Warehouses and small food producers still stack mixed cases on pallets by hand, and the top layers injure backs and shoulders. They need a collaborative-robot palletizing cell with its own infeed conveyor, working beside people without a fence. Cases arrive one at a time, in any order of size. The cell must recognise them and serve two pallets, which a hand truck changes from the front with nothing in its way.

A case must stay held through an emergency stop or a power failure. A trapped person must be freed even with the mains off. The cell works indoors, in the dry, and may be anchored to the floor.

This is a premium product. The maker is a small builder of special machines who wants to build and service the arm itself from bought drive parts. Dedicated tools must be few and simple, and fitters assemble by hand.

| Item | Target or limit |
|---|---|
| Volume | 100 cells a year |
| Case | up to 20 kg; 300 × 200 to 600 × 400 mm; 100 to 300 mm high |
| Pallets | two, EN 13698-1, 1200 × 800 × 144 mm |
| Stack height, with pallet | 2200 mm |
| Rate | 6 cases a minute |
| Cases queued without touching | at least 3 |
| Infeed height | 700 ± 25 mm |
| Floor space | 5.0 × 3.0 m |
| Ceiling | 3.6 m |
| Mass without pallets | 700 kg at most |
| Supply | 230 V, 16 A; air at 6 bar |
| Safety | ISO 10218-1, IEC 60204-1 |

---

**Reaching both the bare pallet and the top layer**

The hardest place is the far corner of a pallet, with the smallest case. I stand the pallets on either side of a narrow base, their near edges 380 mm from the arm's axis. A 300 × 200 case in the far corner, its long side along the pallet's, then has its centre 1080 mm to the side and 500 mm back, which is 1190 mm away.

I choose links of 825 and 746 mm, together 1571. The tool hangs 170 mm beside the base axis and 129 mm beyond the first wrist axis. That wrist axis must therefore reach √(1190² − 170²) − 129 = 1049 mm out. It runs 223 mm above the gripping face. For a 100 mm case on bare wood it stands at 144 + 100 + 223 = 467 mm. For the last case, held 100 mm above its place at the top of a 2200 mm stack, it stands at 2523 mm.

With the shoulder at 1290 mm the bottom corner needs √(823² + 1049²) = 1333 mm of arm, which is easy. The top one needs √(1233² + 1049²) = 1619 mm, which is too far. A fixed pedestal with the shoulder at 1495 mm would reach both, but at 1469 mm, 93% of the straight arm. A pallet set down a little out of place would use up much of the rest. So I pay for a telescopic column.

For the top layers the shoulder goes to 1780 mm. The far corner then takes 1285 mm of arm, picking a thin case from the conveyor's middle 1294 mm, and from its far guide 1483 mm. That last one is near the limit too, but the guide is fixed and cannot stand out of place. The column moves once for several layers, not for every case, so its 40 mm/s is enough. This uses 490 of its 2 × 450 mm; the rest is reserve. It is a bought unit of 2500 N a stage, against about 1200 N to lift.

The base is welded from S235 box section, 710 mm wide, and leaves 25 mm to each pallet. Its rear feet point outward behind the pallets, where a spanner and a drill reach them. Dowels and diamond pins locate the joints between base, column and arm, and friction carries the arm's twist. The weakest joint is the column's head: 4 screws × 35 kN × 62 mm × 0.15 = 1300 N m, against 1140 from the base joint at its peak.

**Seeing the cases without blocking the truck**

The pallets have to be seen from above. A frame on four corner posts would put two of them at the front, where the hand truck has to turn. I put two posts at the back and run one beam forward to a post on the operator's mast, between the pallets. Two diagonals carry the pallet cameras, about 900 mm above a full stack. A third camera looks at the conveyor. The frame is 45 mm slotted aluminium profile: it needs only a saw, a drill and a tap, and the cameras can be shifted on site.

**Three sizes of one joint**

At full stretch the case alone loads the shoulder with 20 × 9.81 × 1.70 = 334 N m. With the arm and gripper I estimate 660 N m at the shoulder, 280 at the elbow and about 35 at the first wrist joint. Six separate joint designs would fit these loads more closely, but each would need its own castings and spares. I use three sizes: large for base and shoulder, medium for the elbow, small for the three wrist joints. Their ratings are 750, 281 and 64 N m.

Each joint has a frameless motor, a strain wave gear and a crossed roller bearing, all bought. At the shoulder, 6.3 N m × 160 at 75% efficiency gives 756 N m. Spring-applied brakes hold through the gear: 9 × 160 = 1440 N m at the shoulder, 7.5 × 120 = 900 at the elbow and 2 × 100 = 200 at the wrist.

The housings are sand-cast A356, 100 to 300 a year of each kind. Die-casting tools would not pay at that number, and milling from solid would waste most of the block. The bores that carry the gear and the sockets are ground after milling. Beside the casting patterns and a die for the forearm's 92 mm tube, I allow three moulds, each a plain straight pull, for the rear caps, which are domed and visible.

Links meet in ground sockets, with two dowels and a ring of radial screws under a rubber band. The screws' grip must share the torque with the dowels: alone, these would bear 900 / 0.131 = 6.9 kN each when the elbow's brake closes at speed, or 350 MPa of shear in a 5 mm pin, beyond the yield of unhardened steel. How tight the screws must be for that is still to be worked out. The upper arm is a 139.7 × 4 mm tube, chosen for stiffness. Under the case's 20 kg it bends by about 0.7 mm at the tool (250 N m × 621 mm / EI × 1.28 m).

Cables outside the arm would catch on cases, so wires and a 6 mm air hose run through the hollow shafts. A thin tube that turns with the output keeps them off the fast rotor. Each joint carries its own drive board, so only 48 V pairs and a six-core bus pass along the arm. At the two large joints an aluminium plate leads the board's heat into the casting: 10 W × 4 K/W = 40 K.

**Holding a case by its lid**

Side clamps need a gap next to each case, and a tight stack has none. I lift by suction. Forty 32 mm bellows cups, eight by five at 35 mm pitch, sit under a 278 × 174 mm plate, so all of them land on the smallest case. Each has a self-closing valve for when it misses. A cup holds 29 N at −60 kPa. Under a 300 mm high case a stop across the plate's diagonal loads a corner cup most: I estimate 4.9 + √(8.6² + 5.7²) = 15.2 N at 4 m/s², and 24 N if the supply fails and the base brake closes at speed. The latter leaves a margin of only 29/24 = 1.2, where vacuum lifting asks for 2, and the shoulder brake, which must stay strong for the weight, may jerk the case harder still. The arm therefore needs a 48 V reserve that ramps it down before any brake closes. At 4 m/s² the margin is still only 29/15.2 = 1.9, so the arm's limit must drop to 3.5 m/s²; it is then 29/13.9 = 2.1, so little over 2 that the 13.9 N must be measured. The ejector's valve is open without current, so the vacuum stays through a stop or a power failure for as long as the site's air pressure lasts. A power failure can stop the compressor too, so the cell needs a bottle of compressed air that takes over by itself: 10 l at 200 bar feed the ejector's 100 l/min for 20 minutes, in which the case must be taken off. Overnight the open valve would drain it, so it must be shut after work, and the cell must not start until it is open and full.

**Feeding, stopping and freeing**

The conveyor has four zones, each with a motor roller, a sensor and a card. They are 675 or 900 mm long, each longer than a 600 mm case. Rollers at 75 mm pitch keep at least three under a 300 mm length; the smallest cases must therefore run lengthwise. The guide rails stand 647 mm apart.

Three radars slow and stop the arm. From 2 m/s at 3.5 m/s² it stops in 0.57 s and 0.57 m. A stop button ramps everything down first and removes power after 0.8 s. To free a person, a selector and a held button lift one joint's brake from a battery-backed supply.

**Assembly and service**

Joints are built on the bench, then joined from the base outward while the wires and hose are threaded through. To take one off, the fitter pulls back the band, removes the radial screws and drives the dowels inward; the screws inside are set half a pitch aside to let them pass. The gripper, cabinets and operator's gear follow, then the conveyor, and the camera frame last.

**Where the targets stand**

- Payload, 20 kg: to be tested. By estimate the shoulder and wrist lie within their ratings, but the elbow (280 of 281 N m) has almost no reserve: what it carries must be weighed, and if that is more, it needs a stronger drive. The gear sets are shorter than common ones, so their supplier must confirm the ratings.
- Smallest and largest case: met, as long as the smallest run lengthwise, which I have yet to ask of the buyer; all the cups fit on 300 × 200, and 600 mm passes the guides.
- Stack of 2200 mm on both pallets: met on reach, with 1285 of 1571 mm of arm. The arm's path past a full neighbouring stack is to be tested.
- Rate: to be tested. The longest swing, about 2.5 m on the level, takes 2.5/2 + 2/3.5 = 1.8 s each way, which leaves 6.4 s of the 10 for lifting, gripping and placing.
- Queue: met, with three 600 mm cases. The one at the pick then still lies on the third zone's rollers; cases up to 350 mm long leave that zone free for a fourth.
- Infeed height: met, 707 mm.
- Floor space and ceiling: met, about 4.2 × 2.7 m over screen and radars, and 3.30 m high. With the column up the arm could reach higher, so its software limits must keep it below the camera frame.
- Mass: to be weighed on the first cell. By estimate arm 70, station 300, conveyor 170 and camera frame 95 (29.5 m of profile at 2.9 kg/m, with cameras and fittings) make 635 kg. The air bottle and the 48 V reserve add about 20, and 655 of 700 is too close for an estimate.
- Supply: to be tested. I expect 10 A on average and 24 A for under a second, which a C-curve breaker should bear. I expect 4.6 bar at the ejector, which needs 4.
- Held case: missed as drawn. The cups' margin is too small in a stop at 4 m/s², and smaller still if the supply fails at speed; if the site's compressor stops too, the air runs out. To be tested once the lower limit, the air bottle and the 48 V reserve are in.
- Freeing a person with the mains off: to be tested. The battery lasts half an hour, and the arm sinks when the shoulder's brake lifts, so it must be propped first.
- Recognising the cases: to be tested.
- Pallet change from the front: met; the base's front feet end 365 mm from the axis, and the pallets begin at 380.
- Safe distances and both safety standards: to be tested on the first cell.
- Volume and cost: the processes are chosen for 100 cells a year, but neither the shop's hours nor the money are costed, the cap moulds included.

Two more weak spots remain. If the 48 V fails at speed despite its reserve, the shoulder brake loads the column with up to 1290 N m of its rated 1400; its maker must confirm that it bears such a jerk, or I need a stronger one. A push of 300 N on a guide rail may spread the conveyor's sides by about 4 mm, where the axles reach only 7.8 mm into them; a cross tie midway between the stands must stop that, and is still to be drawn.

I have not yet drawn the air bottle or the 48 V reserve, so the model below still lacks both. Without either one a case could fall on someone, and I release no cell for building until both are in. For the reserve I still have to work out its energy and its place in the circuit. Ahead of the arm contactor it would send a surge into the drive boards' empty capacitors, which now charge on the supply's soft start; behind it, the contactor would no longer cut the arm off. For the bottle I have to work out the reducer's pressure, which must lie below the site's 6 bar and still leave the ejector its 4, the valves that change over, the switches that tell the controller that it is open and full, and a place where it is held fast and can be shut from the front.

design.py (build123d, millimetres) builds the pieces and their assembly, and ends with product, the parts list, where each made piece names the folder of its shop programs. Its other words: bodies: what moves as one, the first standing still; joins: how the copies of a body hold; joints: a tree, each at 0 in the pose drawn; stops: copies that meet at the end of a range; loops: pins that close a linkage; couples: gears, screws, belts and cables; cables: drawn only; order: each copy with the way it comes from, and how far; show: about six seconds of the product at work; stands: false if it is held, hung or bolted down; mounted: what a wall, door or bench holds; yearly: how many are made in a year; spec: the ratings, loads, sizes and flows of such a product; drives: what moves each axis; tools: tool points with their payload. Part 1 of 6:

FILE: design.py
"""Mixed-case palletizing cell: six-axis arm on a lifting column, roller conveyor and camera gantry."""

from collections import defaultdict
from dataclasses import dataclass, replace
from functools import cache
from math import cos, hypot, pi, radians, sin, sqrt, tan

from build123d import *


YEARLY = 100

# ---------------------------------------------------------------- holes and fasteners
# Screws are of class 10.9, those in the joints 12.9. Those that have no lock nut go in with thread locker.

PITCH = {2.5: 0.45, 3: 0.5, 4: 0.7, 5: 0.8, 6: 1.0, 8: 1.25, 10: 1.5, 12: 1.75, 16: 2.0}
TAP_DRILL = {2.5: 2.05, 3: 2.5, 4: 3.3, 5: 4.2, 6: 5.0, 8: 6.8, 10: 8.5, 12: 10.2, 16: 14.0}
CLEARANCE = {2.5: 2.9, 3: 3.4, 4: 4.5, 5: 5.5, 6: 6.6, 8: 9.0, 10: 11.0, 12: 13.5, 16: 17.5}
CAP_HEAD = {2.5: 4.5, 3: 5.5, 4: 7, 5: 8.5, 6: 10, 8: 13, 10: 16, 12: 18}  # ISO 4762
HEX_KEY = {2.5: 2, 3: 2.5, 4: 3, 5: 4, 6: 5, 8: 6, 10: 8, 12: 10}
COUNTERBORE = {3: 6.5, 4: 8, 5: 10, 6: 11, 8: 15, 10: 18, 12: 20}
NUT = {4: (7, 3.2), 5: (8, 4.7), 6: (10, 5.2), 8: (13, 6.8), 12: (18, 10.8), 16: (24, 14.8)}  # ISO 4032: across flats, height
NYLON_COLLAR = {6: (9.4, 8, 7), 8: (12.2, 10.4, 9.2)}  # ISO 7040: diameters at its foot and top, height over all
CLINCH = (5.4, 0.9, 7.9, 2)  # self-clinching nut M4: shank, its length, body, its height
FLAT_HEAD = 2.24  # ISO 10642: head over thread diameter
SUNK = 0.3  # a flat head lies this far under the surface
DRILL_POINT = 0.3  # height of a 118 degree point over the diameter
LEAD_IN = 0.5
SLIP = 0.04  # play of a pilot in its bore
FLANGE_PLAY = 0.06  # of a turned flange in a housing's ground bore
SOCKET_PLAY = 0.06  # of a link's spigot in its socket
BOND = 0.1  # play of a bonded seat
TIGHT = 0.012  # interference of a bearing seat, k5 and N7; a bearing that is tight on both rings has C3 clearance
PRESS = 0.03  # interference of a cable tube in its seat
SNUG = 0.02  # oversize of an encoder ring's bore, and of the seat that a bearing is bonded into

UP, DOWN = (0, 0, 1), (0, 0, -1)
RIGHT, LEFT = (1, 0, 0), (-1, 0, 0)
BACK, FRONT = (0, 1, 0), (0, -1, 0)
ON_BASE = (Align.CENTER, Align.CENTER, Align.MIN)


@dataclass(frozen=True)
class Drilling:
    """A hole from its mouth along a direction. m: tapped, `depth` of thread. sink: countersink. bore: counterbore (diameter, depth)."""

    at: tuple
    along: tuple
    d: float
    depth: float
    m: float = 0
    pitch: float = 0
    blind: bool = False
    sink: float = 0
    bore: tuple = ()
    reamed: bool = False


def clear(at, along, m, depth, **more):
    return Drilling(tuple(at), tuple(along), CLEARANCE[m], depth, **more)


def tapped(at, along, m, depth, blind=True, **more):
    return Drilling(tuple(at), tuple(along), TAP_DRILL[m], depth, m, PITCH[m], blind, **more)


def drilled_depth(hole):
    return hole.depth + 3 * hole.pitch * hole.blind


def drill(holes):
    """Cuts the holes from the part that is being built."""
    cutters = []
    for hole in holes:
        r, end = (hole.m or hole.d) / 2, drilled_depth(hole)
        if hole.sink and hole.bore:
            wide, seat = hole.bore
            side = [(wide / 2, 0), (wide / 2, seat - DRILL_POINT * (wide - hole.sink)), (hole.sink / 2, seat), (r, seat + hole.sink / 2 - r)]
        elif hole.sink:
            side = [(hole.sink / 2 + LEAD_IN, -LEAD_IN), (r, hole.sink / 2 - r)]
        elif hole.bore:
            side = [(hole.bore[0] / 2, 0), (hole.bore[0] / 2, hole.bore[1]), (r, hole.bore[1])]
        else:
            side = [(r, 0)]
        side.append((r, hole.depth))
        if hole.m and hole.blind:
            side += [(hole.d / 2, hole.depth), (hole.d / 2, end)]
        outline = [(0, side[0][1]), *side, (0, end + DRILL_POINT * hole.d * hole.blind)]
        cutters.append(Plane(hole.at, z_dir=hole.along).location * Solid.revolve(section(outline), 360, Axis.Z))
    add(cutters, mode=Mode.SUBTRACT)


def threads_of(holes):
    """The tapped holes of a bought unit, as the product lists them."""
    return [{"male": False, "d": h.m, "pitch": h.pitch, "from": list(h.at), "to": list(Vector(h.at) + Vector(h.along) * h.depth)} for h in holes if h.m]


def stud(d, pitch, start, end):
    return {"male": True, "d": d, "pitch": pitch, "from": [0, 0, start], "to": [0, 0, end]}


def polar(r, angle, z=0):
    return (r * cos(radians(angle)), r * sin(radians(angle)), z)


def circle_of(count, diameter, z, start=0):
    return [polar(diameter / 2, start + k * 360 / count, z) for k in range(count)]


def corners(x, y, z=0):
    return [(i * x, j * y, z) for i in (-1, 1) for j in (-1, 1)]


def section(points):
    """Half section of a round piece, from (radius, z) corners."""
    return Face(Wire.make_polygon([(r, 0, z) for r, z in points]))


def outline_on(plane, points):
    return Face(Wire.make_polygon([plane.from_local_coords(p) for p in points]))


def ring(outer, inner, z0, z1):
    return section([(inner / 2, z0), (outer / 2, z0), (outer / 2, z1), (inner / 2, z1)])


def block(x0, x1, y0, y1, z0, z1):
    return Solid.make_box(x1 - x0, y1 - y0, z1 - z0, Plane((x0, y0, z0)))


def rod(d, at, along, length):
    return Solid.make_cylinder(d / 2, length, Plane(at, z_dir=along))


@cache
def make_screw(standard, m, length):
    """ISO 4762 cap screw, ISO 7380 button head or ISO 10642 flat head."""
    r, tip = m / 2, min(0.12 * m, 0.6)
    if standard == "ISO4762":
        rim, top, key = CAP_HEAD[m] / 2, m, HEX_KEY[m]
        head = [(r, 0), (rim, 0), (rim, 0.9 * m), (rim - 0.1 * m, m)]
    elif standard == "ISO7380":
        rim, top, key = (0.95 if m < 6 else 0.875) * m, 0.55 * m, 0.6 * m
        head = [(r, 0), (rim, 0), (rim, 0.08 * m), (0.9 * rim, 0.22 * m), (0.45 * rim, top)]
    else:
        rim, top, key = FLAT_HEAD * r, 0, 0.6 * m
        head = [(r, r - rim), (rim, 0)]
    with BuildPart() as screw:
        revolve(section([(0, -length), (r - tip, -length), (r, tip - length), *head, (0, top)]), Axis.Z)
        with BuildSketch(Plane.XY.offset(top)):
            RegularPolygon(key / 2, 6, major_radius=False)
        extrude(amount=-(0.55 if standard == "ISO4762" else 0.35) * m, mode=Mode.SUBTRACT)
    return screw.part


@cache
def make_set_screw(m, length):
    """ISO 4026, flat point."""
    r, tip = m / 2, 0.12 * m
    with BuildPart() as screw:
        revolve(section([(0, -length), (r - tip, -length), (r, tip - length), (r, 0), (0, 0)]), Axis.Z)
        with BuildSketch():
            RegularPolygon(m / 4, 6, major_radius=False)
        extrude(amount=-0.5 * m, mode=Mode.SUBTRACT)
    return screw.part


@cache
def make_nut(m, locking=False):
    flats, height = NUT[m]
    with BuildPart() as nut:
        with BuildSketch():
            RegularPolygon(flats / 2, 6, major_radius=False)
            Circle(m / 2, mode=Mode.SUBTRACT)
        extrude(amount=height)
        if locking:
            foot, top, over_all = NYLON_COLLAR[m]
            revolve(section([(m / 2, height), (foot / 2, height), (top / 2, over_all), (m / 2, over_all)]), Axis.Z)
    return nut.part


@cache
def make_clinch_nut():
    shank, length, body, height = CLINCH
    with BuildPart() as nut:
        revolve(section([(2, -length), (shank / 2, -length), (shank / 2, 0), (body / 2, 0), (body / 2, height), (2, height)]), Axis.Z)
    return nut.part


@cache
def make_clinch_stud(m, length):
    """Its head lies flush in the sheet."""
    with BuildPart() as pin:
        Cylinder(m / 2, length, align=ON_BASE)
        chamfer(pin.edges().sort_by(Axis.Z)[-1], 0.12 * m)
    return pin.part


@cache
def make_o_ring(bore, cord):
    with BuildPart() as seal:
        Torus((bore + cord) / 2, cord / 2)
    return seal.part


RACEWAY = 0.5  # depth of a ball bearing's groove


def ball_track(r, width):
    return [(r, width / 2 + 2 * RACEWAY), (r - RACEWAY, width / 2), (r, width / 2 - 2 * RACEWAY)]


@cache
def make_inner_ring(bore, between, outside, width):
    """Of a ball bearing."""
    r = between / 2
    with BuildPart() as race:
        revolve(section([(bore / 2, 0), (bore / 2, width), (r, width), *ball_track(r, width), (r, 0)]), Axis.Z)
    return race.part


@cache
def make_outer_ring(bore, between, outside, width):
    """Of a ball bearing, with its seals and its balls, which are drawn as one ridge."""
    r, shoulder, rim = between / 2 + 0.03, outside / 2 - 1.9, outside / 2
    with BuildPart() as race:
        revolve(section([(r, 0.3), (shoulder, 0.3), (shoulder, 0), (rim, 0), (rim, width), (shoulder, width), (shoulder, width - 0.3), (r, width - 0.3), *ball_track(r, width)]), Axis.Z)
    return race.part


# ---------------------------------------------------------------- arm: sizes

ARM_FACE = 1043  # mounting face above the floor
FOOT_HEIGHT = 134
UPPER_ARM = 825
FOREARM = 746
BEND_RUN = 91  # elbow seam to the forearm's axis
BEND_REACH = 112  # elbow axis to the forearm's band
TOOL_LENGTH = 67
SEAM_GAP = 1
BASE_ANGLE, UPPER_ARM_ANGLE, FOREARM_ANGLE = -9, 47, -76  # about z; above level; above level
CAP_SLANT = 22
CAP_WALL = 3
CAP_GASKET, CAP_GAP = 2, 1.3  # closed-cell foam, and the gap that squeezes it by 35%
LEDGE = 3  # the shoulder at the bottom of a socket
BAND_PROUD = 1
BAND_STRETCH = (0.021, 3)  # share of its bore, and the most in mm
BOARD = 1.6
STANDOFF_START = 60
CABLE_PLATE, CABLE_PLATE_HUB = 1.52, 18
SWIVEL, SWIVEL_STEM, SWIVEL_PORT = (11, 9.5), (8, 3), (12, 5)  # body; stem, and its length under the plate; reach and height of the side port
HOSE, HOSE_ANGLE = 6, -11
WAVE_WASHER, WAVE_GAP = (2, 0.4, 2), 1.2  # its free height, thickness and width; the gap in which it presses with about 55 N
RETAINER, RETAINER_NIP = 1.52, 0.1  # its thickness, and how far the front bearing stands out of its seat
HOLDER, HOLDER_LIP, HOLDER_HUB = 2.5, 1, 2  # of the tube bearing's holder: its disc, the lip under the bearing, the wall round it
LEAD_ANGLE, NOTCH_DEPTH = 120, 13  # of the notch where the motor's leads leave its carrier


@dataclass(frozen=True)
class Port:
    """The socket at the end of a link. It takes a spigot, which two reamed dowels clock and radial screws hold, all under a rubber band"""

    outer: float
    socket: float
    depth: float
    band: float
    rebate: float
    rim: float  # wall of the spigot
    m: float
    count: int
    length: float  # of its screws and dowels
    inset: float  # from the mouth to their axes
    dowel: float


BASE_PORT = Port(182, 164, 20, 16, 179, 11, 5, 20, 16, 9, 6)
SHOULDER_PORT = Port(168, 150, 20, 16, 165, 11, 5, 20, 16, 9, 6)
ELBOW_PORT = Port(147, 131, 17, 14, 144, 10, 4, 16, 16, 8, 5)
FOREARM_PORT = Port(111, 96, 17, 14, 108, 10, 4, 16, 16, 8, 5)
WRIST_PORT = Port(95, 84, 12, 10, 93, 7, 3, 10, 10, 5.5, 4)


@dataclass(frozen=True)
class Tail:
    """Rotor shaft, brake, encoders and board behind the gear. The two larger joints share them"""

    shaft_bore: float
    pilot: float
    flange: float
    flange_width: float
    cam_circle: float
    cam_m: float
    cam_screw: float
    seal: tuple  # bore, outside, width
    front_bearing: tuple  # bore, outer diameter of the inner ring, outside, width
    rear_bearing: tuple
    retainer: float  # circle of the screws that clamp the front bearing
    rotor_seat: float
    end: float
    flats: float
    tube: float
    tube_bore: float
    tube_seal: tuple  # between the shaft's front and the cable tube: outside, width
    tube_bearing: tuple  # carries the cable tube behind the shaft's end
    brake: float
    brake_width: float
    brake_m: float
    brake_screw: float
    posts: float  # circle of the standoffs and the brake's screws
    encoder: float
    board: float
    board_hole: float
    standoffs: tuple  # under the encoder reader, the drive board and the cable plate
    lead: float  # each of the motor's three leads
    notch: float  # in the motor carrier, for those leads


BIG_TAIL = Tail(26.5, 38, 62, 4, 53, 4, 12, (43, 49, 4), (40, 43.8, 52, 7), (35, 38.8, 47, 7), 61, 38, 34, 32, 25, 23, (32, 4), (25, 27.4, 32, 4), 104, 20, 4, 25, 92, 66, 110, 29, (8, 10, 20), 3.2, 12)
SMALL_TAIL = Tail(16, 24, 42, 3, 35, 3, 8, (27, 34, 4), (25, 28.8, 37, 7), (20, 23.8, 32, 7), 44, 23, 19.5, 18.3, 15, 13.3, (21, 3), (15, 16.8, 21, 4), 67, 16, 3, 20, 58, 42, 76, 17, (8, 10, 15), 1.5, 7)
PLUG_HEIGHT = 3
BOARD_PLUGS = {  # angle and radius at which each cable meets the drive board
    BIG_TAIL: {"branch": (0, 44), "branch bus": (24, 50), "motor": (LEAD_ANGLE, 49), "brake": (155, 51), "centre bus": (196, 35), "encoder": (205, 52), "centre": (240, 41), "wrist": (273, 44)},
    SMALL_TAIL: {"branch": (0, 33), "branch bus": (35, 32), "motor": (LEAD_ANGLE, 33), "brake": (155, 34), "centre bus": (199, 23.5), "encoder": (213, 35), "centre": (243, 28), "tool": (276, 33)}}
BOARD_PEGS = {  # the pegs of the large sockets: diameter, distance from the centre, and places across
    BIG_TAIL: {"branch": (3, 42, (-5.7, 5.7)), "motor": (3, 42.8, (-14.25, 14.25)), "centre": (1.8, 36.2, (-8.2,)), "branch bus": (1.7, 50.2, (-2.5, 2.5))},
    SMALL_TAIL: {"motor": (3, 31.2, (0,)), "branch bus": (1.7, 32.2, (-2.5, 2.5))}}
BRIDGE = (22.5, 9, 60)  # the large board's row of transistors and shunts, inside the motor's plug: radius, width, length
HEAT_PLATE, HEAT_PAD, HEAT_GAP = 4.76, 2, 1.6  # thickness of the plate under that row and of the pad on it; the gap that squeezes the pad
HEAT_SCREWS = ((12, -78), (26, -74))  # on the plate, whose x points at the motor's plug
HEAT_LEDGE = ((45, 56), (62, 41), (100, 41), (45, 100))  # cast in the housing's wall for those screws
HEAT_LEDGE_DEPTH, HEAT_LEDGE_STEP = 8, (2, 2.5)  # its thickness; width and height of what the mill leaves along the wall


@dataclass(frozen=True)
class Drive:
    """One size of joint. z runs from the housing's front face to its cap, x into its branch."""

    barrel: float
    wall: float
    centre: float  # front face to the branch's axis
    reach: float  # axis to the branch's mouth
    seam: float  # where the cap's slanted seam crosses the axis
    top: float
    crown: float  # width of the cap's rounded edge
    blend: float
    branch: Port
    output: Port
    tail: Tail
    bore: float
    throat: float
    land: float
    web: float
    bearing_z: float
    bearing: tuple  # bore, raceway, width
    m: float
    outer_bolts: tuple  # count, circle, length
    inner_bolts: tuple
    boss: tuple  # flexspline: diameter, width, thread, pilot bore
    boss_bolts: tuple
    cup: float
    spline: float
    plates: tuple  # thickness of the front flange and of the carrier's flange
    carrier: float
    stator: tuple  # outside, bore, from, to
    ratio: int
    rated: float
    peak: float
    speed: float
    cooled: bool = False  # a plate leads its board's heat into the housing

    @property
    def spline_z(self):
        return self.bearing_z + self.bearing[2]

    @property
    def gear_end(self):
        return self.spline_z + self.spline

    @property
    def shoulder(self):
        return self.gear_end + sum(self.plates)

    @property
    def throat_end(self):
        return self.shoulder + 4.2 * self.m

    @property
    def boss_z(self):
        return self.bearing_z + self.m / 2

    @property
    def seal_z(self):
        return self.gear_end + self.tail.flange_width + self.tail.cam_m + 1

    @property
    def front_bearing_z(self):
        return self.seal_z + self.tail.seal[2] + 1

    @property
    def rotor_z(self):
        return self.front_bearing_z + self.tail.front_bearing[3]

    @property
    def floor(self):
        return self.stator[3] + 2

    @property
    def back(self):
        return self.floor + 10

    @property
    def levels(self):
        """Rear face of the brake; undersides of the encoder reader, the drive board and the cable plate."""
        brake, standoffs = self.back + self.tail.brake_width, self.tail.standoffs
        reader = brake + standoffs[0] + HOLDER
        return brake, reader, reader + standoffs[1] + BOARD, reader + sum(standoffs[1:]) + 2 * BOARD

    @property
    def holder_z(self):
        return self.levels[1] - HOLDER

    @property
    def heat_z(self):
        """Underside of the heat plate."""
        return self.levels[2] - HEAT_GAP - HEAT_PLATE


# With 20 kg in the gripper, which hangs down, and the arm at full stretch, J2 holds 660 N m, J3 280 and J4 35.
# So loaded, and with the rotors' own inertia, J2 and J3 reach full speed in 0.8 s within their peak torques; J1 takes 0.5 s.
# Through their gears the brakes of J2, J3 and the wrist hold 1440, 900 and 200 N m, over twice those loads. J1 holds no weight, and its brake 800 N m.
# They are holding brakes, and close at speed only if the supply fails: J2's then loads the column with 1290 N m at most, and J1's the case with 7.5 m/s2.
LARGE = Drive(
    barrel=188, wall=6, centre=112, reach=112, seam=178, top=237, crown=30, blend=10, branch=BASE_PORT, output=BASE_PORT, tail=BIG_TAIL,
    bore=174, throat=144, land=160, web=4, bearing_z=8, bearing=(120, 143.5, 28), m=6, outer_bolts=(10, 160, 70), inner_bolts=(8, 131, 25),
    boss=(72, 15, 12, 34), boss_bolts=(8, 54, 30), cup=116, spline=19, plates=(8, 8), carrier=126, stator=(115, 72, 77, 145),
    ratio=160, rated=750, peak=1140, speed=120, cooled=True)
SHOULDER = replace(LARGE, branch=SHOULDER_PORT)
MEDIUM = Drive(
    barrel=152, wall=5.5, centre=92, reach=92, seam=146, top=196, crown=24, blend=8, branch=ELBOW_PORT, output=ELBOW_PORT, tail=BIG_TAIL,
    bore=138, throat=112, land=125, web=3, bearing_z=7, bearing=(87, 108.5, 22), m=5, outer_bolts=(10, 125, 55), inner_bolts=(6, 97, 20),
    boss=(59, 13, 8, 32), boss_bolts=(8, 46, 25), cup=83, spline=14, plates=(7, 6), carrier=104, stator=(95, 63, 68, 104),
    ratio=120, rated=281, peak=459, speed=150)
SMALL = Drive(
    barrel=99, wall=4.5, centre=68, reach=60, seam=106, top=155.5, crown=17, blend=6, branch=WRIST_PORT, output=WRIST_PORT, tail=SMALL_TAIL,
    bore=89, throat=73, land=80, web=2, bearing_z=5, bearing=(54, 69.5, 14), m=3, outer_bolts=(10, 81, 35), inner_bolts=(6, 61.5, 12),
    boss=(35, 9, 5, 18), boss_bolts=(8, 26, 16), cup=51.5, spline=8, plates=(5, 4), carrier=67, stator=(60, 38, 50, 74),
    ratio=100, rated=64, peak=107, speed=180)

# ---------------------------------------------------------------- arm: sockets, housings and caps


def port_cut(port, plane):
    """Socket and band seat, for a mouth at the plane's origin that looks along its z."""
    r, c = port.socket / 2, LEAD_IN
    socket = section([(0, -port.depth), (r, -port.depth), (r, -c), (r + c, 0), (0, 0)])
    seat = ring(port.outer + 30, port.rebate, -port.band, 0)
    return [plane.location * Solid.revolve(face, 360, Axis.Z) for face in (socket, seat)]


def radial(port, plane, diameter, dowels=False):
    """(place, inward direction) of a port's screws, or of its two dowels, on that diameter."""
    count, start = (2, 0) if dowels else (port.count, 180 / port.count)
    axis = plane.from_local_coords((0, 0, -port.inset))
    spots = [plane.from_local_coords(p) for p in circle_of(count, diameter, -port.inset, start)]
    return [(tuple(p), tuple((axis - p).normalized())) for p in spots]


def dowel_holes(port, plane, diameter, depth):
    return [Drilling(at, way, port.dowel, depth, reamed=True) for at, way in radial(port, plane, diameter, True)]


def port_holes(port, plane):
    depth = (port.rebate - port.socket) / 2 + 1
    return [clear(at, way, port.m, depth, sink=FLAT_HEAD * port.m + 2 * SUNK) for at, way in radial(port, plane, port.rebate)] + dowel_holes(port, plane, port.rebate, depth)


def spigot_holes(port, plane):
    return [tapped(at, way, port.m, port.rim + 1, blind=False) for at, way in radial(port, plane, port.socket)] + dowel_holes(port, plane, port.socket, port.rim + 1)


def branch_plane(j):
    return Plane((j.reach, 0, j.centre), x_dir=UP, z_dir=RIGHT)


def output_plane(j):
    """The mouth of the link that the joint turns."""
    return Plane.XY.offset(-SEAM_GAP)


def seam_plane(j, lift=0, slant=CAP_SLANT):
    return Plane((0, 0, j.seam + lift / cos(radians(slant))), x_dir=(cos(radians(slant)), 0, sin(radians(slant))), z_dir=(-sin(radians(slant)), 0, cos(radians(slant))))


@cache
def housing_skin(j, stock=0):
    """Barrel and branch, blended, with `stock` on the two ends that are square to their axes."""
    with BuildPart() as skin:
        add(Solid.make_cylinder(j.barrel / 2, j.top + 2 * stock + 20, Plane((0, 0, -stock), x_dir=LEFT, z_dir=UP)))
        add(Solid.make_cylinder(j.branch.outer / 2, j.reach + stock, Plane((0, 0, j.centre), x_dir=DOWN, z_dir=RIGHT)))
        fillet([e for e in skin.edges() if e.geom_type not in (GeomType.LINE, GeomType.CIRCLE)], j.blend)
    return skin.part


@cache
def housing_room(j, stock=0, past=1):
    """What the sand core leaves hollow. The front bore has `stock` a side, and the room runs `past` each mouth."""
    r, throat, wide = j.bore / 2 - stock, j.throat / 2, j.barrel / 2 - j.wall
    ledge, ledge_top = j.reach - j.branch.depth - 0.5, j.throat_end + j.wall  # the gear's seat runs on past the branch
    with BuildPart() as side:
        add(Solid.make_cylinder(j.branch.socket / 2 - LEDGE, j.reach + past, Plane((0, 0, j.centre), x_dir=DOWN, z_dir=RIGHT)))
        revolve(section([(0, 0), (ledge, 0), (ledge, ledge_top - 2), (ledge - 2, ledge_top), (0, ledge_top)]), Axis.Z, mode=Mode.SUBTRACT)
    with BuildPart() as room:
        revolve(section([(0, -past), (r, -past), (r, j.shoulder - stock), (throat, j.shoulder - stock), (throat, j.throat_end - 3),
                         (wide, j.throat_end + 3), (wide, j.top + past), (0, j.top + past)]), Axis.Z)
        add(side.part)
        if j.cooled:
            extrude(outline_on(Plane.XY.offset(j.heat_z - HEAT_LEDGE_DEPTH), HEAT_LEDGE), HEAT_LEDGE_DEPTH + HEAT_LEDGE_STEP[1], dir=UP, mode=Mode.SUBTRACT)
    return room.part


def heat_plane(j):
    return Plane((0, 0, j.heat_z), x_dir=polar(1, LEAD_ANGLE), z_dir=UP)


def heat_seat(j):
    """Diameter to which the ledge is milled flat."""
    return j.barrel - 2 * (j.wall + HEAT_LEDGE_STEP[0])


def housing_holes(j):
    count, circle, length = j.outer_bolts
    thread = length + j.bearing_z + j.m + 0.5 - j.shoulder + 0.4 * j.m
    in_the_ledge = [tapped(heat_plane(j).from_local_coords(p), DOWN, 4, HEAT_LEDGE_DEPTH, blind=False) for p in HEAT_SCREWS if j.cooled]
    return [tapped(p, UP, j.m, thread) for p in circle_of(count, circle, j.shoulder)] + port_holes(j.branch, branch_plane(j)) + in_the_ledge


@cache
def make_housing(j):
    with BuildPart() as housing:
        add(housing_skin(j))
        split(bisect_by=seam_plane(j), keep=Keep.BOTTOM)
        add(housing_room(j), mode=Mode.SUBTRACT)
        revolve(section([(0, 0), (j.bore / 2 + LEAD_IN, 0), (j.bore / 2 - LEAD_IN, 2 * LEAD_IN), (0, 2 * LEAD_IN)]), Axis.Z, mode=Mode.SUBTRACT)
        add(port_cut(j.branch, branch_plane(j)), mode=Mode.SUBTRACT)
        if j.cooled:
            add(rod(heat_seat(j), (0, 0, j.heat_z), UP, 2 * HEAT_LEDGE_STEP[1]), mode=Mode.SUBTRACT)
        drill(housing_holes(j))
    return housing.part


def cap_sections(j, wall):
    """Sections of the cap, which turn from the slanted seam to the level top while they draw in."""
    faces, foot = [], j.seam + CAP_GAP / cos(radians(CAP_SLANT)) - bool(wall)
    for k in range(10):
        rise, draw = sin(radians(9.5 * k)) / sin(radians(85.5)), 1 - cos(radians(9.5 * k)) ** 0.7
        draw += 0.07 * (rise - draw)  # draft at the rim
        r, slope = j.barrel / 2 - wall - (j.crown - wall / 2) * draw, tan(radians(CAP_SLANT)) * (1 - rise)
        plane = Plane((0, 0, foot + (j.top - wall - foot) * rise), x_dir=(1, 0, slope), z_dir=(-slope, 0, 1))
        faces.append(Face(Wire([Edge.make_ellipse(r * hypot(1, slope), r, plane)])))
    return faces


def posts(j, z):
    return circle_of(3, j.tail.posts, z, STANDOFF_START)


CAP_FLOOR = 5  # under the heads of the cap's screws


@cache
def cap_skin(j):
    return loft(cap_sections(j, 0), mode=Mode.PRIVATE)


@cache
def cap_room(j):
    """The hollow of the cap, round its three bosses."""
    foot = j.levels[3] + CABLE_PLATE
    with BuildPart() as room:
        loft(cap_sections(j, CAP_WALL))
        with BuildSketch(Plane.XY.offset(foot)):
            with Locations(*posts(j, 0)):
                Circle(5.2)
        extrude(amount=j.top - foot, taper=-1, mode=Mode.SUBTRACT)
    return room.part


def screw_wells(j):
    foot, r, head = j.levels[3] + CABLE_PLATE, CLEARANCE[3] / 2, COUNTERBORE[3] / 2
    well = section([(0, foot), (r, foot), (r + 0.1, foot + CAP_FLOOR), (head, foot + CAP_FLOOR), (head + 0.3, j.top + 1), (0, j.top + 1)])
    return [Pos(p) * Solid.revolve(well, 360, Axis.Z) for p in posts(j, 0)]


@cache
def make_cap(j):
    with BuildPart() as cap:
        add(cap_skin(j))
        add(cap_room(j), mode=Mode.SUBTRACT)
        add(screw_wells(j), mode=Mode.SUBTRACT)
    return cap.part


@cache
def make_cap_gasket(j):
    """Lies on the housing's slanted rim"""
    stretch = 1 / cos(radians(CAP_SLANT))
    with BuildPart() as gasket:
        with BuildSketch():
            Ellipse((j.barrel / 2 - 0.5) * stretch, j.barrel / 2 - 0.5)
            Ellipse((j.barrel / 2 - j.wall) * stretch, j.barrel / 2 - j.wall, mode=Mode.SUBTRACT)
        extrude(amount=CAP_GASKET)
    return gasket.part


def band_sizes(port, collar=0):
    """Outside, bore and width."""
    return port.outer + 2 * BAND_PROUD, round(port.rebate - min(BAND_STRETCH[0] * port.rebate, BAND_STRETCH[1]), 1), port.band + collar


@cache
def make_band(port, collar=0):
    with BuildPart() as band:
        outer, bore, width = band_sizes(port, collar)
        revolve(ring(outer, bore, 0, width), Axis.Z)
    return band.part


# ---------------------------------------------------------------- arm: the drive in each housing


def output_flange_profile(j):
    """Its wide pilot centres the roller bearing and its nose the flexspline; the cable tube is pressed into the nose."""
    port, c = j.output, LEAD_IN
    r, front, pilot = (port.socket - SOCKET_PLAY) / 2, -SEAM_GAP - port.depth, (j.bearing[0] - SLIP) / 2
    bore, seat, race = j.tail.tube_bore / 2, (j.tail.tube - PRESS) / 2, j.bearing[1] / 2 - 1.5
    nose, tip = (j.boss[3] - SLIP) / 2, j.boss_z + j.boss[1] - 2
    return [(bore, 0), (bore, 1 - j.web), (bore + 1, -j.web), (r - port.rim, -j.web), (r - port.rim, front), (r - c, front), (r, front + c), (r, -SEAM_GAP),
            (j.land / 2, -SEAM_GAP), (j.land / 2, j.bearing_z - 1.5), (j.land / 2 - 1, j.bearing_z - 0.5), (race, j.bearing_z - 0.5), (race, j.bearing_z),
            (pilot, j.bearing_z), (pilot, j.boss_z - c), (pilot - c, j.boss_z), (nose, j.boss_z), (nose, tip - c), (nose - c, tip), (seat + c, tip), (seat, tip - c), (seat, 0)]


def inner_bolts(j, z):
    """Half a pitch off the line of the port's dowels, which are driven through to take the joint off."""
    return circle_of(*j.inner_bolts[:2], z, 180 / j.inner_bolts[0])


def boss_bolts(j, z):
    return circle_of(*j.boss_bolts[:2], z, 180 / j.boss_bolts[0])


def outer_bolts(j, z):
    return circle_of(*j.outer_bolts[:2], z)


def cam_bolts(j, z):
    return circle_of(4, j.tail.cam_circle, z, 45)


def brake_bolts(t, z):
    return circle_of(3, t.posts, z, 30)


def output_flange_holes(j):
    return ([clear(p, UP, j.m, j.web + j.boss_z) for p in inner_bolts(j, -j.web)] + [clear(p, UP, j.boss[2], j.web + j.boss_z) for p in boss_bolts(j, -j.web)]
            + spigot_holes(j.output, output_plane(j)))


@cache
def make_output_flange(j):
    with BuildPart() as flange:
        revolve(section(output_flange_profile(j)), Axis.Z)
        drill(output_flange_holes(j))
    return flange.part


def cable_tube_outside(j):
    r, c, length = j.tail.tube / 2, 0.3, j.levels[2] + BOARD
    return [(r - c, 0), (r, 1), (r, length - 1), (r - c, length)]


@cache
def make_cable_tube(j):
    """Carries the output's encoder ring, and keeps the wires off the rotor. It is ground for its seal and its bearing."""
    outside, bore = cable_tube_outside(j), j.tail.tube_bore / 2
    with BuildPart() as tube:
        revolve(section([(bore, 0), *outside, (bore, outside[-1][1])]), Axis.Z)
    return tube.part


READ_HEAD, READ_ANGLE, READ_WINDOW = 5, 205, 8  # width of an encoder's read head, where it stands, and its hole in the holder


def read_head(t):
    return polar((t.encoder - READ_HEAD) / 2 - 1, READ_ANGLE)


def holder_hub(t):
    return t.tube_bearing[2] + 2 * HOLDER_HUB


def holder_profile(t):
    c, r, hub, seat, top = 0.3, t.brake / 2, holder_hub(t) / 2, (t.tube_bearing[2] + SNUG) / 2, HOLDER_LIP + t.tube_bearing[3]
    lip = t.tube_bearing[2] / 2 - HOLDER_LIP
    return [(lip, HOLDER_LIP), (lip, 0), (r - c, 0), (r, c), (r, HOLDER), (hub, HOLDER), (hub, top - c), (hub - c, top), (seat + c, top), (seat, top - c), (seat, HOLDER_LIP)]


def holder_holes(t):
    return [clear(p, UP, 3, HOLDER) for p in circle_of(3, t.posts, 0, STANDOFF_START)] + [Drilling(read_head(t), UP, READ_WINDOW, HOLDER)]


@cache
def make_bearing_holder(t):
    """Stands still under the encoder reader, so the cable tube's ball bearing turns only as fast as the joint. It centres itself on the tube before the standoffs clamp it."""
    with BuildPart() as holder:
        revolve(section(holder_profile(t)), Axis.Z)
        drill(holder_holes(t))
    return holder.part


@cache
def make_wave_washer(t):
    """One open turn of waved strip, at its free height. It presses on the outer ring of the rotor's rear bearing."""
    (height, thickness, width), outside = WAVE_WASHER, t.rear_bearing[2]
    waves, r = round(outside / 9), (outside - width) / 2 - 0.2
    with BuildPart() as washer:
        for k in range(1, 8 * waves):
            angle, z = k * 45 / waves, (height - thickness) / 2 * sin(radians(45 * k))
            with BuildSketch(Plane(polar(r, angle, z), x_dir=polar(1, angle), z_dir=polar(1, angle + 90))):
                Rectangle(width, thickness)
        loft()
    return washer.part


@cache
def make_lip_seal(bore, outer, width):
    """As fitted, with its lip pressed out to the shaft."""
    r, big = bore / 2, outer / 2
    with BuildPart() as seal:
        revolve(section([(r, 0), (big, 0), (big, width), (big - 1, width), (big - 1, width / 3), (r + 1, width / 3), (r + 1, width - 1), (r, width - 1)]), Axis.Z)
    return seal.part


@cache
def make_roller_outer_ring(j):
    r, raceway, middle = (j.bore - SLIP) / 2, j.bearing[1] / 2, j.bearing_z + j.bearing[2] / 2
    with BuildPart() as race:
        revolve(section([(raceway + 0.3, j.bearing_z), (r, j.bearing_z), (r, j.spline_z), (raceway + 0.3, j.spline_z),
                         (raceway + 0.3, middle + 2), (raceway + 2.3, middle), (raceway + 0.3, middle - 2)]), Axis.Z)
        drill([clear(p, UP, j.m, j.bearing[2], bore=(CAP_HEAD[j.m] + 0.8, j.m + 0.5)) for p in outer_bolts(j, j.bearing_z)])
    return race.part


def roller_inner_holes(j):
    return [tapped(p, UP, j.m, j.inner_bolts[2] - j.web - j.bearing_z + 2) for p in inner_bolts(j, j.bearing_z)]


@cache
def make_roller_inner_ring(j):
    """With its crossed rollers, drawn as one ridge."""
    bore, raceway, middle = j.bearing[0] / 2, j.bearing[1] / 2, j.bearing_z + j.bearing[2] / 2
    with BuildPart() as race:
        revolve(section([(bore, j.bearing_z), (raceway - 0.3, j.bearing_z), (raceway - 0.3, middle - 2.55), (raceway + 2.25, middle), (raceway - 0.3, middle + 2.55),
                         (raceway - 0.3, j.spline_z - 1), (bore, j.spline_z - 1)]), Axis.Z)
        drill(roller_inner_holes(j))
    return race.part


@cache
def make_circular_spline(j):
    with BuildPart() as spline:
        revolve(ring(j.bore - SLIP, j.cup + 0.2, j.spline_z, j.gear_end), Axis.Z)
        drill([clear(p, UP, j.m, j.spline) for p in outer_bolts(j, j.spline_z)])
    return spline.part


CUP_WALL = 0.8


def flexspline_holes(j):
    return [tapped(p, UP, j.boss[2], j.boss[1], blind=False) for p in boss_bolts(j, j.boss_z)]


@cache
def make_flexspline(j):
    r, hole, rear = j.cup / 2, j.boss[3] / 2, j.boss_z + j.boss[1]
    with BuildPart() as cup:
        revolve(section([(hole, j.boss_z + LEAD_IN), (hole + LEAD_IN, j.boss_z), (j.boss[0] / 2, j.boss_z), (j.boss[0] / 2, rear - 1), (r, rear - 1), (r, j.gear_end - 0.5),
                         (r - CUP_WALL, j.gear_end - 0.5), (r - CUP_WALL, rear), (hole, rear)]), Axis.Z)
        drill(flexspline_holes(j))
    return cup.part


def wave_generator_holes(j):
    return [tapped(p, DOWN, j.tail.cam_m, j.spline, blind=False) for p in cam_bolts(j, j.gear_end)]


@cache
def make_wave_generator(j):
    """The oval cam in its thin ball bearing, drawn round."""
    r = j.cup / 2 - CUP_WALL - 0.1
    with BuildPart() as cam:
        revolve(ring(2 * r, j.tail.pilot, j.spline_z, j.gear_end), Axis.Z)
        for z in (j.spline_z, j.gear_end - 1.5):
            revolve(ring(1.93 * r, 1.73 * r, z, z + 1.5), Axis.Z, mode=Mode.SUBTRACT)
        drill(wave_generator_holes(j))
    return cam.part


ENCODER_WIDTH, ENCODER_TRACK, ENCODER_HUB = 6, 1.5, 4  # of a ring and of its track; wall of its hub
ENCODER_SCREW, SET_SCREW = (ENCODER_WIDTH + ENCODER_TRACK) / 2, (3, 4)
DISC_FLOAT = 0.5  # the brake disc's end play on its shaft, each way
ENCODER_GAP = 1.5  # from the rotor's ring to the bearing holder, and from the output's ring to the reader


def shaft_end(j):
    return j.holder_z - ENCODER_GAP


def rotor_shaft_rounds(j):
    """Diameter and ends of the seal's track and of the two bearing seats."""
    t = j.tail
    return ((t.seal[0], j.gear_end + t.flange_width, j.front_bearing_z), (t.front_bearing[0] + TIGHT, j.front_bearing_z, j.rotor_z - 0.2), (t.rear_bearing[0] + TIGHT, j.floor, j.back + 1))


def rotor_shaft_profile(j, stock=0):
    """`stock` is left on those three for grinding."""
    t, c, z, step = j.tail, 0.4, j.gear_end, j.rotor_z - 0.2
    seal, front, rear = (d / 2 for d, _, _ in rotor_shaft_rounds(j))
    pilot, seat, end = (d / 2 for d in (t.pilot - SLIP, t.rotor_seat - BOND, t.end - SLIP))
    bore, lip, lip_z = t.shaft_bore / 2, t.tube_seal[0] / 2, z - 4 + t.tube_seal[1]
    return [(bore, lip_z), (lip, lip_z), (lip, z - 4 + c), (lip + c, z - 4), (pilot - c, z - 4), (pilot, z - 4 + c), (pilot, z), (t.flange / 2, z), (t.flange / 2, z + t.flange_width),
            (seal + stock, z + t.flange_width), (seal + stock, j.front_bearing_z - c - stock), (seal - c, j.front_bearing_z),
            (front + stock, j.front_bearing_z), (front + stock, step - c - stock), (front - c, step), (seat, step), (seat, j.floor - c), (seat - c, j.floor),
            (rear + stock, j.floor), (rear + stock, j.back + 0.5 - 0.5 * stock / (rear - end)), (end, j.back + 1),
            (end, shaft_end(j) - c), (end - c, shaft_end(j)), (bore, shaft_end(j))]


def rotor_shaft_holes(j):
    return [clear(p, UP, j.tail.cam_m, j.tail.flange_width) for p in cam_bolts(j, j.gear_end)]


@cache
def make_rotor_shaft(j):
    """Hollow and clear of the cable tube, with a seal in its front; the brake disc slides on two flats at its end."""
    t = j.tail
    with BuildPart() as shaft:
        revolve(section(rotor_shaft_profile(j)), Axis.Z)
        with Locations(*[(side * ((t.flats - SLIP) / 2 + 5), 0, j.back + 1) for side in (-1, 1)]):
            Box(10, t.end, shaft_end(j), align=ON_BASE, mode=Mode.SUBTRACT)
        drill(rotor_shaft_holes(j))
    return shaft.part


def front_flange_profile(j):
    t, c, z, r = j.tail, LEAD_IN, j.gear_end, (j.bore - FLANGE_PLAY) / 2
    room, seal, seat, rear = t.flange / 2 + 1, t.seal[1] / 2, (t.front_bearing[2] - TIGHT) / 2, z + j.plates[0]
    boss, top = room + 3.5, j.rotor_z - RETAINER_NIP
    return [(seal, j.seal_z), (room, j.seal_z), (room, z + 1.5), (j.cup / 2 + 2, z + 1.5), (j.cup / 2 + 2, z), (r - c, z), (r, z + c), (r, rear - c), (r - c, rear),
            (boss, rear), (boss, top - c), (boss - c, top), (seat + c, top), (seat, top - c),
            (seat, j.front_bearing_z), (seal + 0.3, j.front_bearing_z), (seal, j.front_bearing_z - 0.3)]


def retainer_bolts(t, z):
    return circle_of(4, t.retainer, z, 45)


def front_flange_holes(j):
    return [clear(p, UP, j.m, j.plates[0]) for p in outer_bolts(j, j.gear_end)] + [tapped(p, DOWN, 3, 7.5) for p in retainer_bolts(j.tail, j.rotor_z - RETAINER_NIP)]


@cache
def make_front_flange(j):
    with BuildPart() as flange:
        revolve(section(front_flange_profile(j)), Axis.Z)
        drill(front_flange_holes(j))
    return flange.part


@cache
def make_retainer(t):
    """Clamps the front bearing's outer ring to its shoulder, against the gear's thrust of up to 510 N either way."""
    with BuildPart() as retainer:
        with BuildSketch():
            Circle(t.retainer / 2 + 4)
            Circle(t.front_bearing[2] / 2 - 1.7, mode=Mode.SUBTRACT)
            with Locations(*retainer_bolts(t, 0)):
                Circle(CLEARANCE[3] / 2, mode=Mode.SUBTRACT)
        extrude(amount=RETAINER)
    return retainer.part


def carrier_profile(j):
    """The rear bearing floats in its seat (H7), in front of a wave washer."""
    t, c, z, r = j.tail, LEAD_IN, j.shoulder - j.plates[1], (j.bore - FLANGE_PLAY) / 2
    stator, seat, lip = (j.stator[0] + BOND) / 2, (t.rear_bearing[2] + TIGHT) / 2, j.floor + t.rear_bearing[3] + WAVE_GAP
    return [(seat - 2, lip), (seat, lip), (seat, j.floor + c), (seat + c, j.floor), (stator - 2, j.floor), (stator - 2, j.stator[3]), (stator, j.stator[3]),
            (stator, z + c), (stator + c, z), (r - c, z), (r, z + c), (r, j.shoulder - 1), (r - 1, j.shoulder), (j.carrier / 2, j.shoulder),
            (j.carrier / 2, j.back - c), (j.carrier / 2 - c, j.back), (seat - 2, j.back)]


def lead_radius(j):
    """Where the leads leave the stator's rear face."""
    return (j.stator[0] - j.tail.notch) / 2


def carrier_holes(j):
    return ([clear(p, UP, j.m, j.plates[1]) for p in outer_bolts(j, j.shoulder - j.plates[1])]
            + [tapped(p, DOWN, j.tail.brake_m, j.tail.brake_m + 2.5) for p in brake_bolts(j.tail, j.back)])


@cache
def make_motor_carrier(j):
    """The stator slides in leads first, and these pass through a notch in the floor."""
    with BuildPart() as carrier:
        revolve(section(carrier_profile(j)), Axis.Z)
        with BuildSketch(Plane.XY.offset(j.back)):
            with PolarLocations(lead_radius(j) + j.tail.notch, 1, LEAD_ANGLE):
                SlotCenterToCenter(2 * j.tail.notch, j.tail.notch)
        extrude(amount=-NOTCH_DEPTH, mode=Mode.SUBTRACT)
        drill(carrier_holes(j))
    return carrier.part


def end_turns(j):
    return round(j.stator[0] / 13)


@cache
def make_stator(j):
    """Laminations with twelve slots, between potted end turns."""
    outer, bore, z0, z1 = j.stator
    with BuildPart() as stator:
        revolve(ring(outer, bore, z0, z1), Axis.Z)
        with Locations((0, 0, z0 + end_turns(j))):
            with PolarLocations(bore / 2, 12):
                Box(4, 2, z1 - z0 - 2 * end_turns(j), align=ON_BASE, mode=Mode.SUBTRACT)
    return stator.part


@cache
def make_rotor(j):
    """Magnet ring on a steel hub."""
    t, z0, z1 = j.tail, j.stator[2] + end_turns(j), j.stator[3] - end_turns(j)
    r, hub = j.stator[1] / 2 - 0.6, t.front_bearing[1] / 2 - 0.2
    with BuildPart() as rotor:
        revolve(section([(t.rotor_seat / 2, j.rotor_z), (hub, j.rotor_z), (hub, z0), (r, z0), (r, z1), (t.rotor_seat / 2, z1)]), Axis.Z)
    return rotor.part


def brake_holes(t):
    return ([clear(p, DOWN, t.brake_m, t.brake_width) for p in brake_bolts(t, t.brake_width)]
            + [tapped(p, DOWN, 3, 7) for p in circle_of(3, t.posts, t.brake_width, STANDOFF_START)])


@cache
def make_brake_body(t):
    """Counter plate, sprung armature and coil, drawn released."""
    with BuildPart() as brake:
        revolve(ring(t.brake, t.end + 12, 0, t.brake_width), Axis.Z)
        revolve(ring(t.posts - 8, t.end, 3, 6.4), Axis.Z, mode=Mode.SUBTRACT)
        drill(brake_holes(t))
    return brake.part


@cache
def make_brake_disc(t):
    """Slides on the shaft's flats, so that the armature can press it onto the counter plate."""
    with BuildPart() as disc:
        revolve(ring(t.end + 9, 0, 1 + DISC_FLOAT, t.brake_width + t.standoffs[0] - ENCODER_GAP - ENCODER_WIDTH - DISC_FLOAT), Axis.Z)
        revolve(ring(t.posts - 10, 0, 3.2, 6.2), Axis.Z)
        with BuildSketch():
            Circle(t.end / 2)
            Rectangle(t.flats, t.end, mode=Mode.INTERSECT)
        extrude(amount=2 * t.brake_width, mode=Mode.SUBTRACT)
    return disc.part


def encoder_ring_holes(shaft):
    return [tapped((-shaft / 2 - ENCODER_HUB, 0, ENCODER_SCREW), RIGHT, 3, ENCODER_HUB + 0.5, blind=False)]


@cache
def make_encoder_ring(t, shaft):
    """Magnetic track on a hub. A set screw holds it, so that the joint can be taken apart."""
    with BuildPart() as track:
        revolve(ring(t.encoder, shaft + SNUG, 0, ENCODER_TRACK), Axis.Z)
        revolve(ring(shaft + 2 * ENCODER_HUB, shaft + SNUG, 0, ENCODER_WIDTH), Axis.Z)
        drill(encoder_ring_holes(shaft))
    return track.part


@cache
def make_encoder_reader(t):
    """Ring board with a read head on each face. The bearing holder's hub centres it, and its lower head looks through the holder."""
    with BuildPart() as reader:
        revolve(ring(t.brake, holder_hub(t) + BOND, 0, BOARD), Axis.Z)
        with Locations(Pos(read_head(t)) * Pos(0, 0, (BOARD - HOLDER) / 2)):
            Box(READ_HEAD, READ_HEAD, HOLDER + BOARD + 2, rotation=(0, 0, READ_ANGLE))
        drill([clear(p, UP, 3, BOARD) for p in circle_of(3, t.posts, 0, STANDOFF_START)])
    return reader.part


@cache
def make_drive_board(t):
    with BuildPart() as board:
        with BuildSketch():
            Circle(t.board / 2)
            Circle(t.board_hole / 2, mode=Mode.SUBTRACT)
            with PolarLocations(t.posts / 2, 3, STANDOFF_START):
                Circle(1.6, mode=Mode.SUBTRACT)
            for name, (d, r, across) in BOARD_PEGS[t].items():
                with Locations(Rot(0, 0, BOARD_PLUGS[t][name][0])), Locations(*[(r, v) for v in across]):
                    Circle(d / 2, mode=Mode.SUBTRACT)
        extrude(amount=BOARD)
    return board.part


def heat_plate_window(t):
    """Place and diameter of the hole round a standoff."""
    return (*polar(t.posts / 2, STANDOFF_START - LEAD_ANGLE)[:2], 8)


def heat_plate_holes():
    return [clear((*p, 0), UP, 4, HEAT_PLATE) for p in HEAT_SCREWS]


@cache
def make_heat_plate(t):
    """Runs from under the bridge, round a standoff and clear of the sockets' pins, to the housing's ledge. At 4 K/W, J2's 10 W leave the bridge 40 K above the casting."""
    (r, width, length), (x, y, d) = BRIDGE, heat_plate_window(t)
    near, far, end = r - width / 2, r + width / 2, length / 2 + 1
    with BuildPart() as plate:
        with BuildSketch():
            add(cornered([(near, end, 2), (near, -10, 4), (4, -22, 4), (4, -84, 4), (36, -76, 4), (36, -30, 4), (far, -20, 4), (far, end, 2)]))
            with Locations((x, y)):
                Circle(d / 2, mode=Mode.SUBTRACT)
        extrude(amount=HEAT_PLATE)
        drill(heat_plate_holes())
    return plate.part


@cache
def make_heat_pad():
    """Insulates the board's underside from the heat plate."""
    with BuildPart() as pad:
        Box(*BRIDGE[1:], HEAT_PAD, align=ON_BASE)
    return pad.part

@cache
def make_cable_plate(t):
    """This spider holds the hose's swivel on the axis, and the wires are tied to its arms."""
    hub = CABLE_PLATE_HUB / 2
    with BuildPart() as plate:
        with BuildSketch() as spider:
            Circle(hub)
            with PolarLocations(t.posts / 4, 3, STANDOFF_START):
                SlotCenterToCenter(t.posts / 2, 10)
            fillet([v for v in spider.vertices() if hypot(v.X, v.Y) < hub + 1 and abs(v.Y) > 1], 3)
            Circle(SWIVEL_STEM[0] / 2, mode=Mode.SUBTRACT)
            with PolarLocations(t.posts / 2, 3, STANDOFF_START):
                Circle(CLEARANCE[3] / 2, mode=Mode.SUBTRACT)
        extrude(amount=CABLE_PLATE)
    return plate.part


@cache
def make_swivel():
    """A rotary elbow: the hose in the hollow shaft turns with the joint's output, and is not twisted. Its spindle is not drawn apart"""
    (d, height), (stem, under), (reach, z) = SWIVEL, SWIVEL_STEM, SWIVEL_PORT
    with BuildPart() as swivel:
        Cylinder(d / 2, height, align=ON_BASE)
        add([rod(HOSE + 2, (0, 0, z), RIGHT, reach), rod(stem, (0, 0, 0), DOWN, CABLE_PLATE + under)])
    return swivel.part


STANDOFF_THREAD = 6
STANDOFF_STUDS = {8: 6, 10: 8, 15: 6, 20: 6}  # the longer one passes the reader and the bearing holder


def standoff_threads(length):
    return [stud(3, PITCH[3], 0, -STANDOFF_STUDS[length]), *threads_of([tapped((0, 0, length), DOWN, 3, STANDOFF_THREAD)])]


@cache
def make_standoff(length):
    with BuildPart() as standoff:
        with BuildSketch():
            RegularPolygon(2.75, 6, major_radius=False)
        extrude(amount=length)
        add(rod(3, (0, 0, 0), DOWN, STANDOFF_STUDS[length]))
        add(rod(3, (0, 0, length), DOWN, STANDOFF_THREAD), mode=Mode.SUBTRACT)
    return standoff.part


# ---------------------------------------------------------------- arm: foot, tubes, elbow bend and tool flange

FOOT_DIAMETER = 250
FOOT_RIM = 14
FOOT_BOLTS = (8, 226)
FOOT_PILOT, FOOT_PLAY = 190, 0.25
FOOT_POCKET = 20
# A dowel and a diamond pin clock each joint from the spine up to the foot; the diamond pin lets the distance of their holes stray by 0.14 each way.
# At 35 kN a screw, friction holds 1300 N m in the weakest of these joints, against J1's 1140; the pins back it up.
MOUNT_DOWEL = (10, 24)
DIAMOND = (9.94, 2, 7)  # the pin's head: its diameter, the width of its two lands and that over its relieved sides
DIAMOND_SHANK = 10.05  # tight enough in a reamed hole of aluminium that the pin neither turns nor drops
FOOT_DOWELS = 220  # their circle
FOOT_CONE = 108  # where the cone ends


def foot_profile():
    port, c, r, top = BASE_PORT, LEAD_IN, FOOT_DIAMETER / 2, FOOT_HEIGHT
    socket = port.socket / 2
    return [(socket - LEDGE, FOOT_CONE - 18), (FOOT_PILOT / 2, 6), (FOOT_PILOT / 2, c), (FOOT_PILOT / 2 + c, 0), (r - 1, 0), (r, 1), (r, FOOT_RIM),
            (port.outer / 2, FOOT_CONE), (port.outer / 2, top - port.band), (port.rebate / 2, top - port.band), (port.rebate / 2, top),
            (socket + c, top), (socket, top - c), (socket, top - port.depth), (socket - LEDGE, top - port.depth)]


def foot_bolts(z):
    return circle_of(*FOOT_BOLTS, z, 180 / FOOT_BOLTS[0])


def foot_dowels(z):
    return circle_of(2, FOOT_DOWELS, z)


def foot_holes():
    return ([clear(p, UP, 10, FOOT_RIM) for p in foot_bolts(0)] + [Drilling(p, UP, MOUNT_DOWEL[0], MOUNT_DOWEL[1] / 2 + 2, blind=True, reamed=True) for p in foot_dowels(0)]
            + port_holes(BASE_PORT, Plane.XY.offset(FOOT_HEIGHT)))


@cache
def make_foot():
    with BuildPart() as foot:
        revolve(section(foot_profile()), Axis.Z)
        with BuildSketch(Plane.XY.offset(FOOT_RIM)):
            with PolarLocations(FOOT_BOLTS[1] / 2 + FOOT_POCKET / 2, FOOT_BOLTS[0], 180 / FOOT_BOLTS[0]):
                SlotCenterToCenter(FOOT_POCKET, FOOT_POCKET)
        extrude(amount=FOOT_HEIGHT, mode=Mode.SUBTRACT)
        drill(foot_holes())
    return foot.part


@dataclass(frozen=True)
class Tube:
    d: float
    wall: float
    span: float  # between the mouths of its two sockets
    collar: float
    plug: float  # bonded length
    seat: float  # both ends are ground to this bore


UPPER_TUBE = Tube(139.7, 4, UPPER_ARM - SHOULDER.reach - MEDIUM.reach, 5, 40, 132.7)
FORE_TUBE = Tube(92, 3, FOREARM - BEND_REACH - SMALL.reach, 4, 30, 87)
TUBE_PIN = (4, 8)  # two at each end, flush: they clock the end and back up its bond


def tube_length(tube):
    return tube.span - 2 * tube.collar


def tube_seats(tube):
    return [(tube.seat, z, z + tube.plug + 2) for z in (0, tube_length(tube) - tube.plug - 2)]


def pin_holes(tube, diameter, z):
    return [Drilling((k * diameter / 2, 0, z), (-k, 0, 0), TUBE_PIN[0], tube.wall + 2, reamed=True) for k in (-1, 1)]


def link_tube_holes(tube):
    return [hole for z in (tube.plug / 2, tube_length(tube) - tube.plug / 2) for hole in pin_holes(tube, tube.d, z)]


@cache
def make_link_tube(tube):
    with BuildPart() as link:
        revolve(ring(tube.d, tube.d - 2 * tube.wall, 0, tube_length(tube)), Axis.Z)
        add([rod(d, (0, 0, start), UP, end - start) for d, start, end in tube_seats(tube)], mode=Mode.SUBTRACT)
        drill(link_tube_holes(tube))
    return link.part


def tube_end_profile(tube, port):
    c, r, front = LEAD_IN, (port.socket - SOCKET_PLAY) / 2, 0.5 - port.depth
    plug, end = tube.seat / 2 - BOND, tube.collar + tube.plug
    inner = [(plug - 4, 2), (r - port.rim, -1)] if r - port.rim > plug - 4 else [(r - port.rim, tube.collar)]
    rear = [(plug - 4, end)] if r - port.rim > plug - 4 else [(plug - 3, end), (plug - 3, tube.collar + 5)]
    return [*inner, (r - port.rim, front), (r - c, front), (r, front + c), (r, 0), (port.rebate / 2, 0), (port.rebate / 2, tube.collar),
            (plug, tube.collar), (plug, end - 1), (plug - 0.6, end), *rear]


def tube_end_holes(tube, port):
    return spigot_holes(port, Plane.XY) + pin_holes(tube, tube.seat, tube.collar + tube.plug / 2)


@cache
def make_tube_end(tube, port):
    """Bonded and pinned into the tube; its spigot goes into the housing"""
    with BuildPart() as end:
        revolve(section(tube_end_profile(tube, port)), Axis.Z)
        drill(tube_end_holes(tube, port))
    return end.part


BEND_NECK = 17  # straight length behind each mouth
BEND_MOUTH = Plane((BEND_REACH, 0, -BEND_RUN), x_dir=UP, z_dir=RIGHT)


@cache
def bend_body(wide, narrow, past=0):
    """A quarter bend from the radius `wide` at the elbow joint to `narrow` at the forearm, which runs `past` both mouths."""
    x, z, faces = BEND_REACH - BEND_NECK, -BEND_NECK, []
    for k in range(7):
        c, s = cos(k * pi / 12), sin(k * pi / 12)
        inner = Vector(x - (x - wide) * c, 0, z - (BEND_RUN + z - narrow) * s)
        outer = Vector(x - (x + wide) * c, 0, z - (BEND_RUN + z + narrow) * s)
        across = (inner - outer).normalized()
        plane = Plane((inner + outer) / 2, x_dir=across, z_dir=across.cross(Vector(BACK)))
        faces.append(Face(Wire.make_circle((inner - outer).length / 2, plane)))
    with BuildPart() as bend:
        loft(faces)
        extrude(faces[0], BEND_NECK + past, dir=UP)
        extrude(faces[-1], BEND_NECK + past, dir=RIGHT)
    return bend.part


BEND_OUTSIDE = (ELBOW_PORT.outer / 2, FOREARM_PORT.outer / 2)
BEND_INSIDE = (ELBOW_PORT.socket / 2 - LEDGE, FOREARM_PORT.socket / 2 - LEDGE)


def bend_holes():
    return port_holes(ELBOW_PORT, Plane.XY) + port_holes(FOREARM_PORT, BEND_MOUTH)


@cache
def make_elbow_bend():
    with BuildPart() as bend:
        add(bend_body(*BEND_OUTSIDE))
        add(bend_body(*BEND_INSIDE, 1), mode=Mode.SUBTRACT)
        add(port_cut(ELBOW_PORT, Plane.XY) + port_cut(FOREARM_PORT, BEND_MOUTH), mode=Mode.SUBTRACT)
        drill(bend_holes())
    return bend.part


TOOL_SPIGOT, TOOL_CIRCLE, TOOL_RECESS, TOOL_DOWEL = 63, 50, 31.5, 6  # ISO 9409-1-50-4-M6
TOOL_STEP = 6
TOOL_FLOOR = 16
TOOL_SOCKET = (8, 180, 26)  # the tool's M8 socket: thread, angle, height


def tool_flange_profile():
    port, c, r, top = WRIST_PORT, LEAD_IN, WRIST_PORT.outer / 2, TOOL_LENGTH
    socket, spigot, recess = port.socket / 2, (TOOL_SPIGOT - SLIP) / 2, TOOL_RECESS / 2
    return [(recess - 4, TOOL_STEP), (recess, TOOL_STEP), (recess, c), (recess + c, 0), (spigot - c, 0), (spigot, c), (spigot, TOOL_STEP), (r - 4, TOOL_STEP), (r, TOOL_STEP + 4),
            (r, top - port.band), (port.rebate / 2, top - port.band), (port.rebate / 2, top), (socket + c, top), (socket, top - c), (socket, top - port.depth),
            (socket - 2, top - port.depth), (socket - 2, TOOL_FLOOR), (recess - 4, TOOL_FLOOR)]


def tool_bolts(z):
    return circle_of(4, TOOL_CIRCLE, z, 45)


def tool_flange_holes():
    m, angle, z = TOOL_SOCKET
    return ([tapped(p, UP, 6, TOOL_FLOOR, blind=False) for p in tool_bolts(0)] + [Drilling((TOOL_CIRCLE / 2, 0, 0), UP, TOOL_DOWEL, TOOL_FLOOR, reamed=True)]
            + port_holes(WRIST_PORT, Plane.XY.offset(TOOL_LENGTH)) + [tapped(polar(WRIST_PORT.outer / 2, angle, z), polar(-1, angle), m, 8, blind=False, bore=(12, 1))])


@cache
def make_tool_flange():
    with BuildPart() as flange:
        revolve(section(tool_flange_profile()), Axis.Z)
        drill(tool_flange_holes())
    return flange.part


@cache
def make_connector(thread, body, length):
    """A round keyed bulkhead socket with its plug."""
    with BuildPart() as connector:
        revolve(section([(0, -6), (thread / 2, -6), (thread / 2, 0), (body / 2, 0), (body / 2, 0.6 * length), (0.4 * body, 0.65 * length), (0.4 * body, length), (0, length)]), Axis.Z)
        with BuildSketch(Plane.XY.offset(0.15 * length)):
            Circle(body)
            RegularPolygon(body / 2, 6, mode=Mode.SUBTRACT)
        extrude(amount=0.45 * length, mode=Mode.SUBTRACT)
    return connector.part


@cache
def make_dowel(d, length):
    with BuildPart() as dowel:
        Cylinder(d / 2, length, align=ON_BASE)
        chamfer(dowel.edges().filter_by(GeomType.CIRCLE), d / 10)
    return dowel.part


@cache
def make_diamond_pin():
    """A round shank under a head that bears only on two lands, toward +y and -y."""
    (d, length), (head, land, waist) = MOUNT_DOWEL, DIAMOND
    r, c, shoulder, y = DIAMOND_SHANK / 2, d / 10, length / 2 - LEAD_IN, sqrt(head**2 - land**2) / 2
    with BuildPart() as pin:
        revolve(section([(0, 0), (r - c, 0), (r, c), (r, shoulder), (head / 2, shoulder), (head / 2, length - c), (head / 2 - c, length), (0, length)]), Axis.Z)
        for k in (-1, 1):
            relief = [(waist / 2, 0), (land / 2, y), (land / 2, d), (d, d), (d, -d), (land / 2, -d), (land / 2, -y)]
            extrude(outline_on(Plane.XY.offset(shoulder), [(k * u, v) for u, v in relief]), length, dir=UP, mode=Mode.SUBTRACT)
    return pin.part


# ---------------------------------------------------------------- gripper

GRIPPER_BODY = (160, 150, 44)
GRIPPER_WALL = 3
GRIPPER_ROOF = 8
GRIPPER_CORNER = 10
GRIPPER_POST = 9  # half width of the four bosses
GRIPPER_SINK = 25  # depth of the counterbores in them
GRIPPER_PLATE = (278, 174)
LID, CUP_PLATE = 3.04, 12.7
LID_GASKET, LID_GAP = 1, 0.85  # rubber, and what the screws squeeze it to
CUP_GRID = (8, 5, 35, 35)  # along, across and their pitches
# At -60 kPa a cup holds 29 N. Under a case of 20 kg, 300 high, an outer one bears 13.5 N in a stop at 4 m/s2, and 21 N if the supply fails and J1's brake closes at speed.
CUP_DIAMETER, CUP_HEIGHT, CUP_STUD = 32, 26, 7
CUP_LANDS = [(k - (CUP_GRID[1] - 2) / 2) * CUP_GRID[3] for k in range(CUP_GRID[1] - 1)]  # between the rows, where the screws go
CHANNEL = (22, 5)  # vacuum channels in the cup plate: width, depth
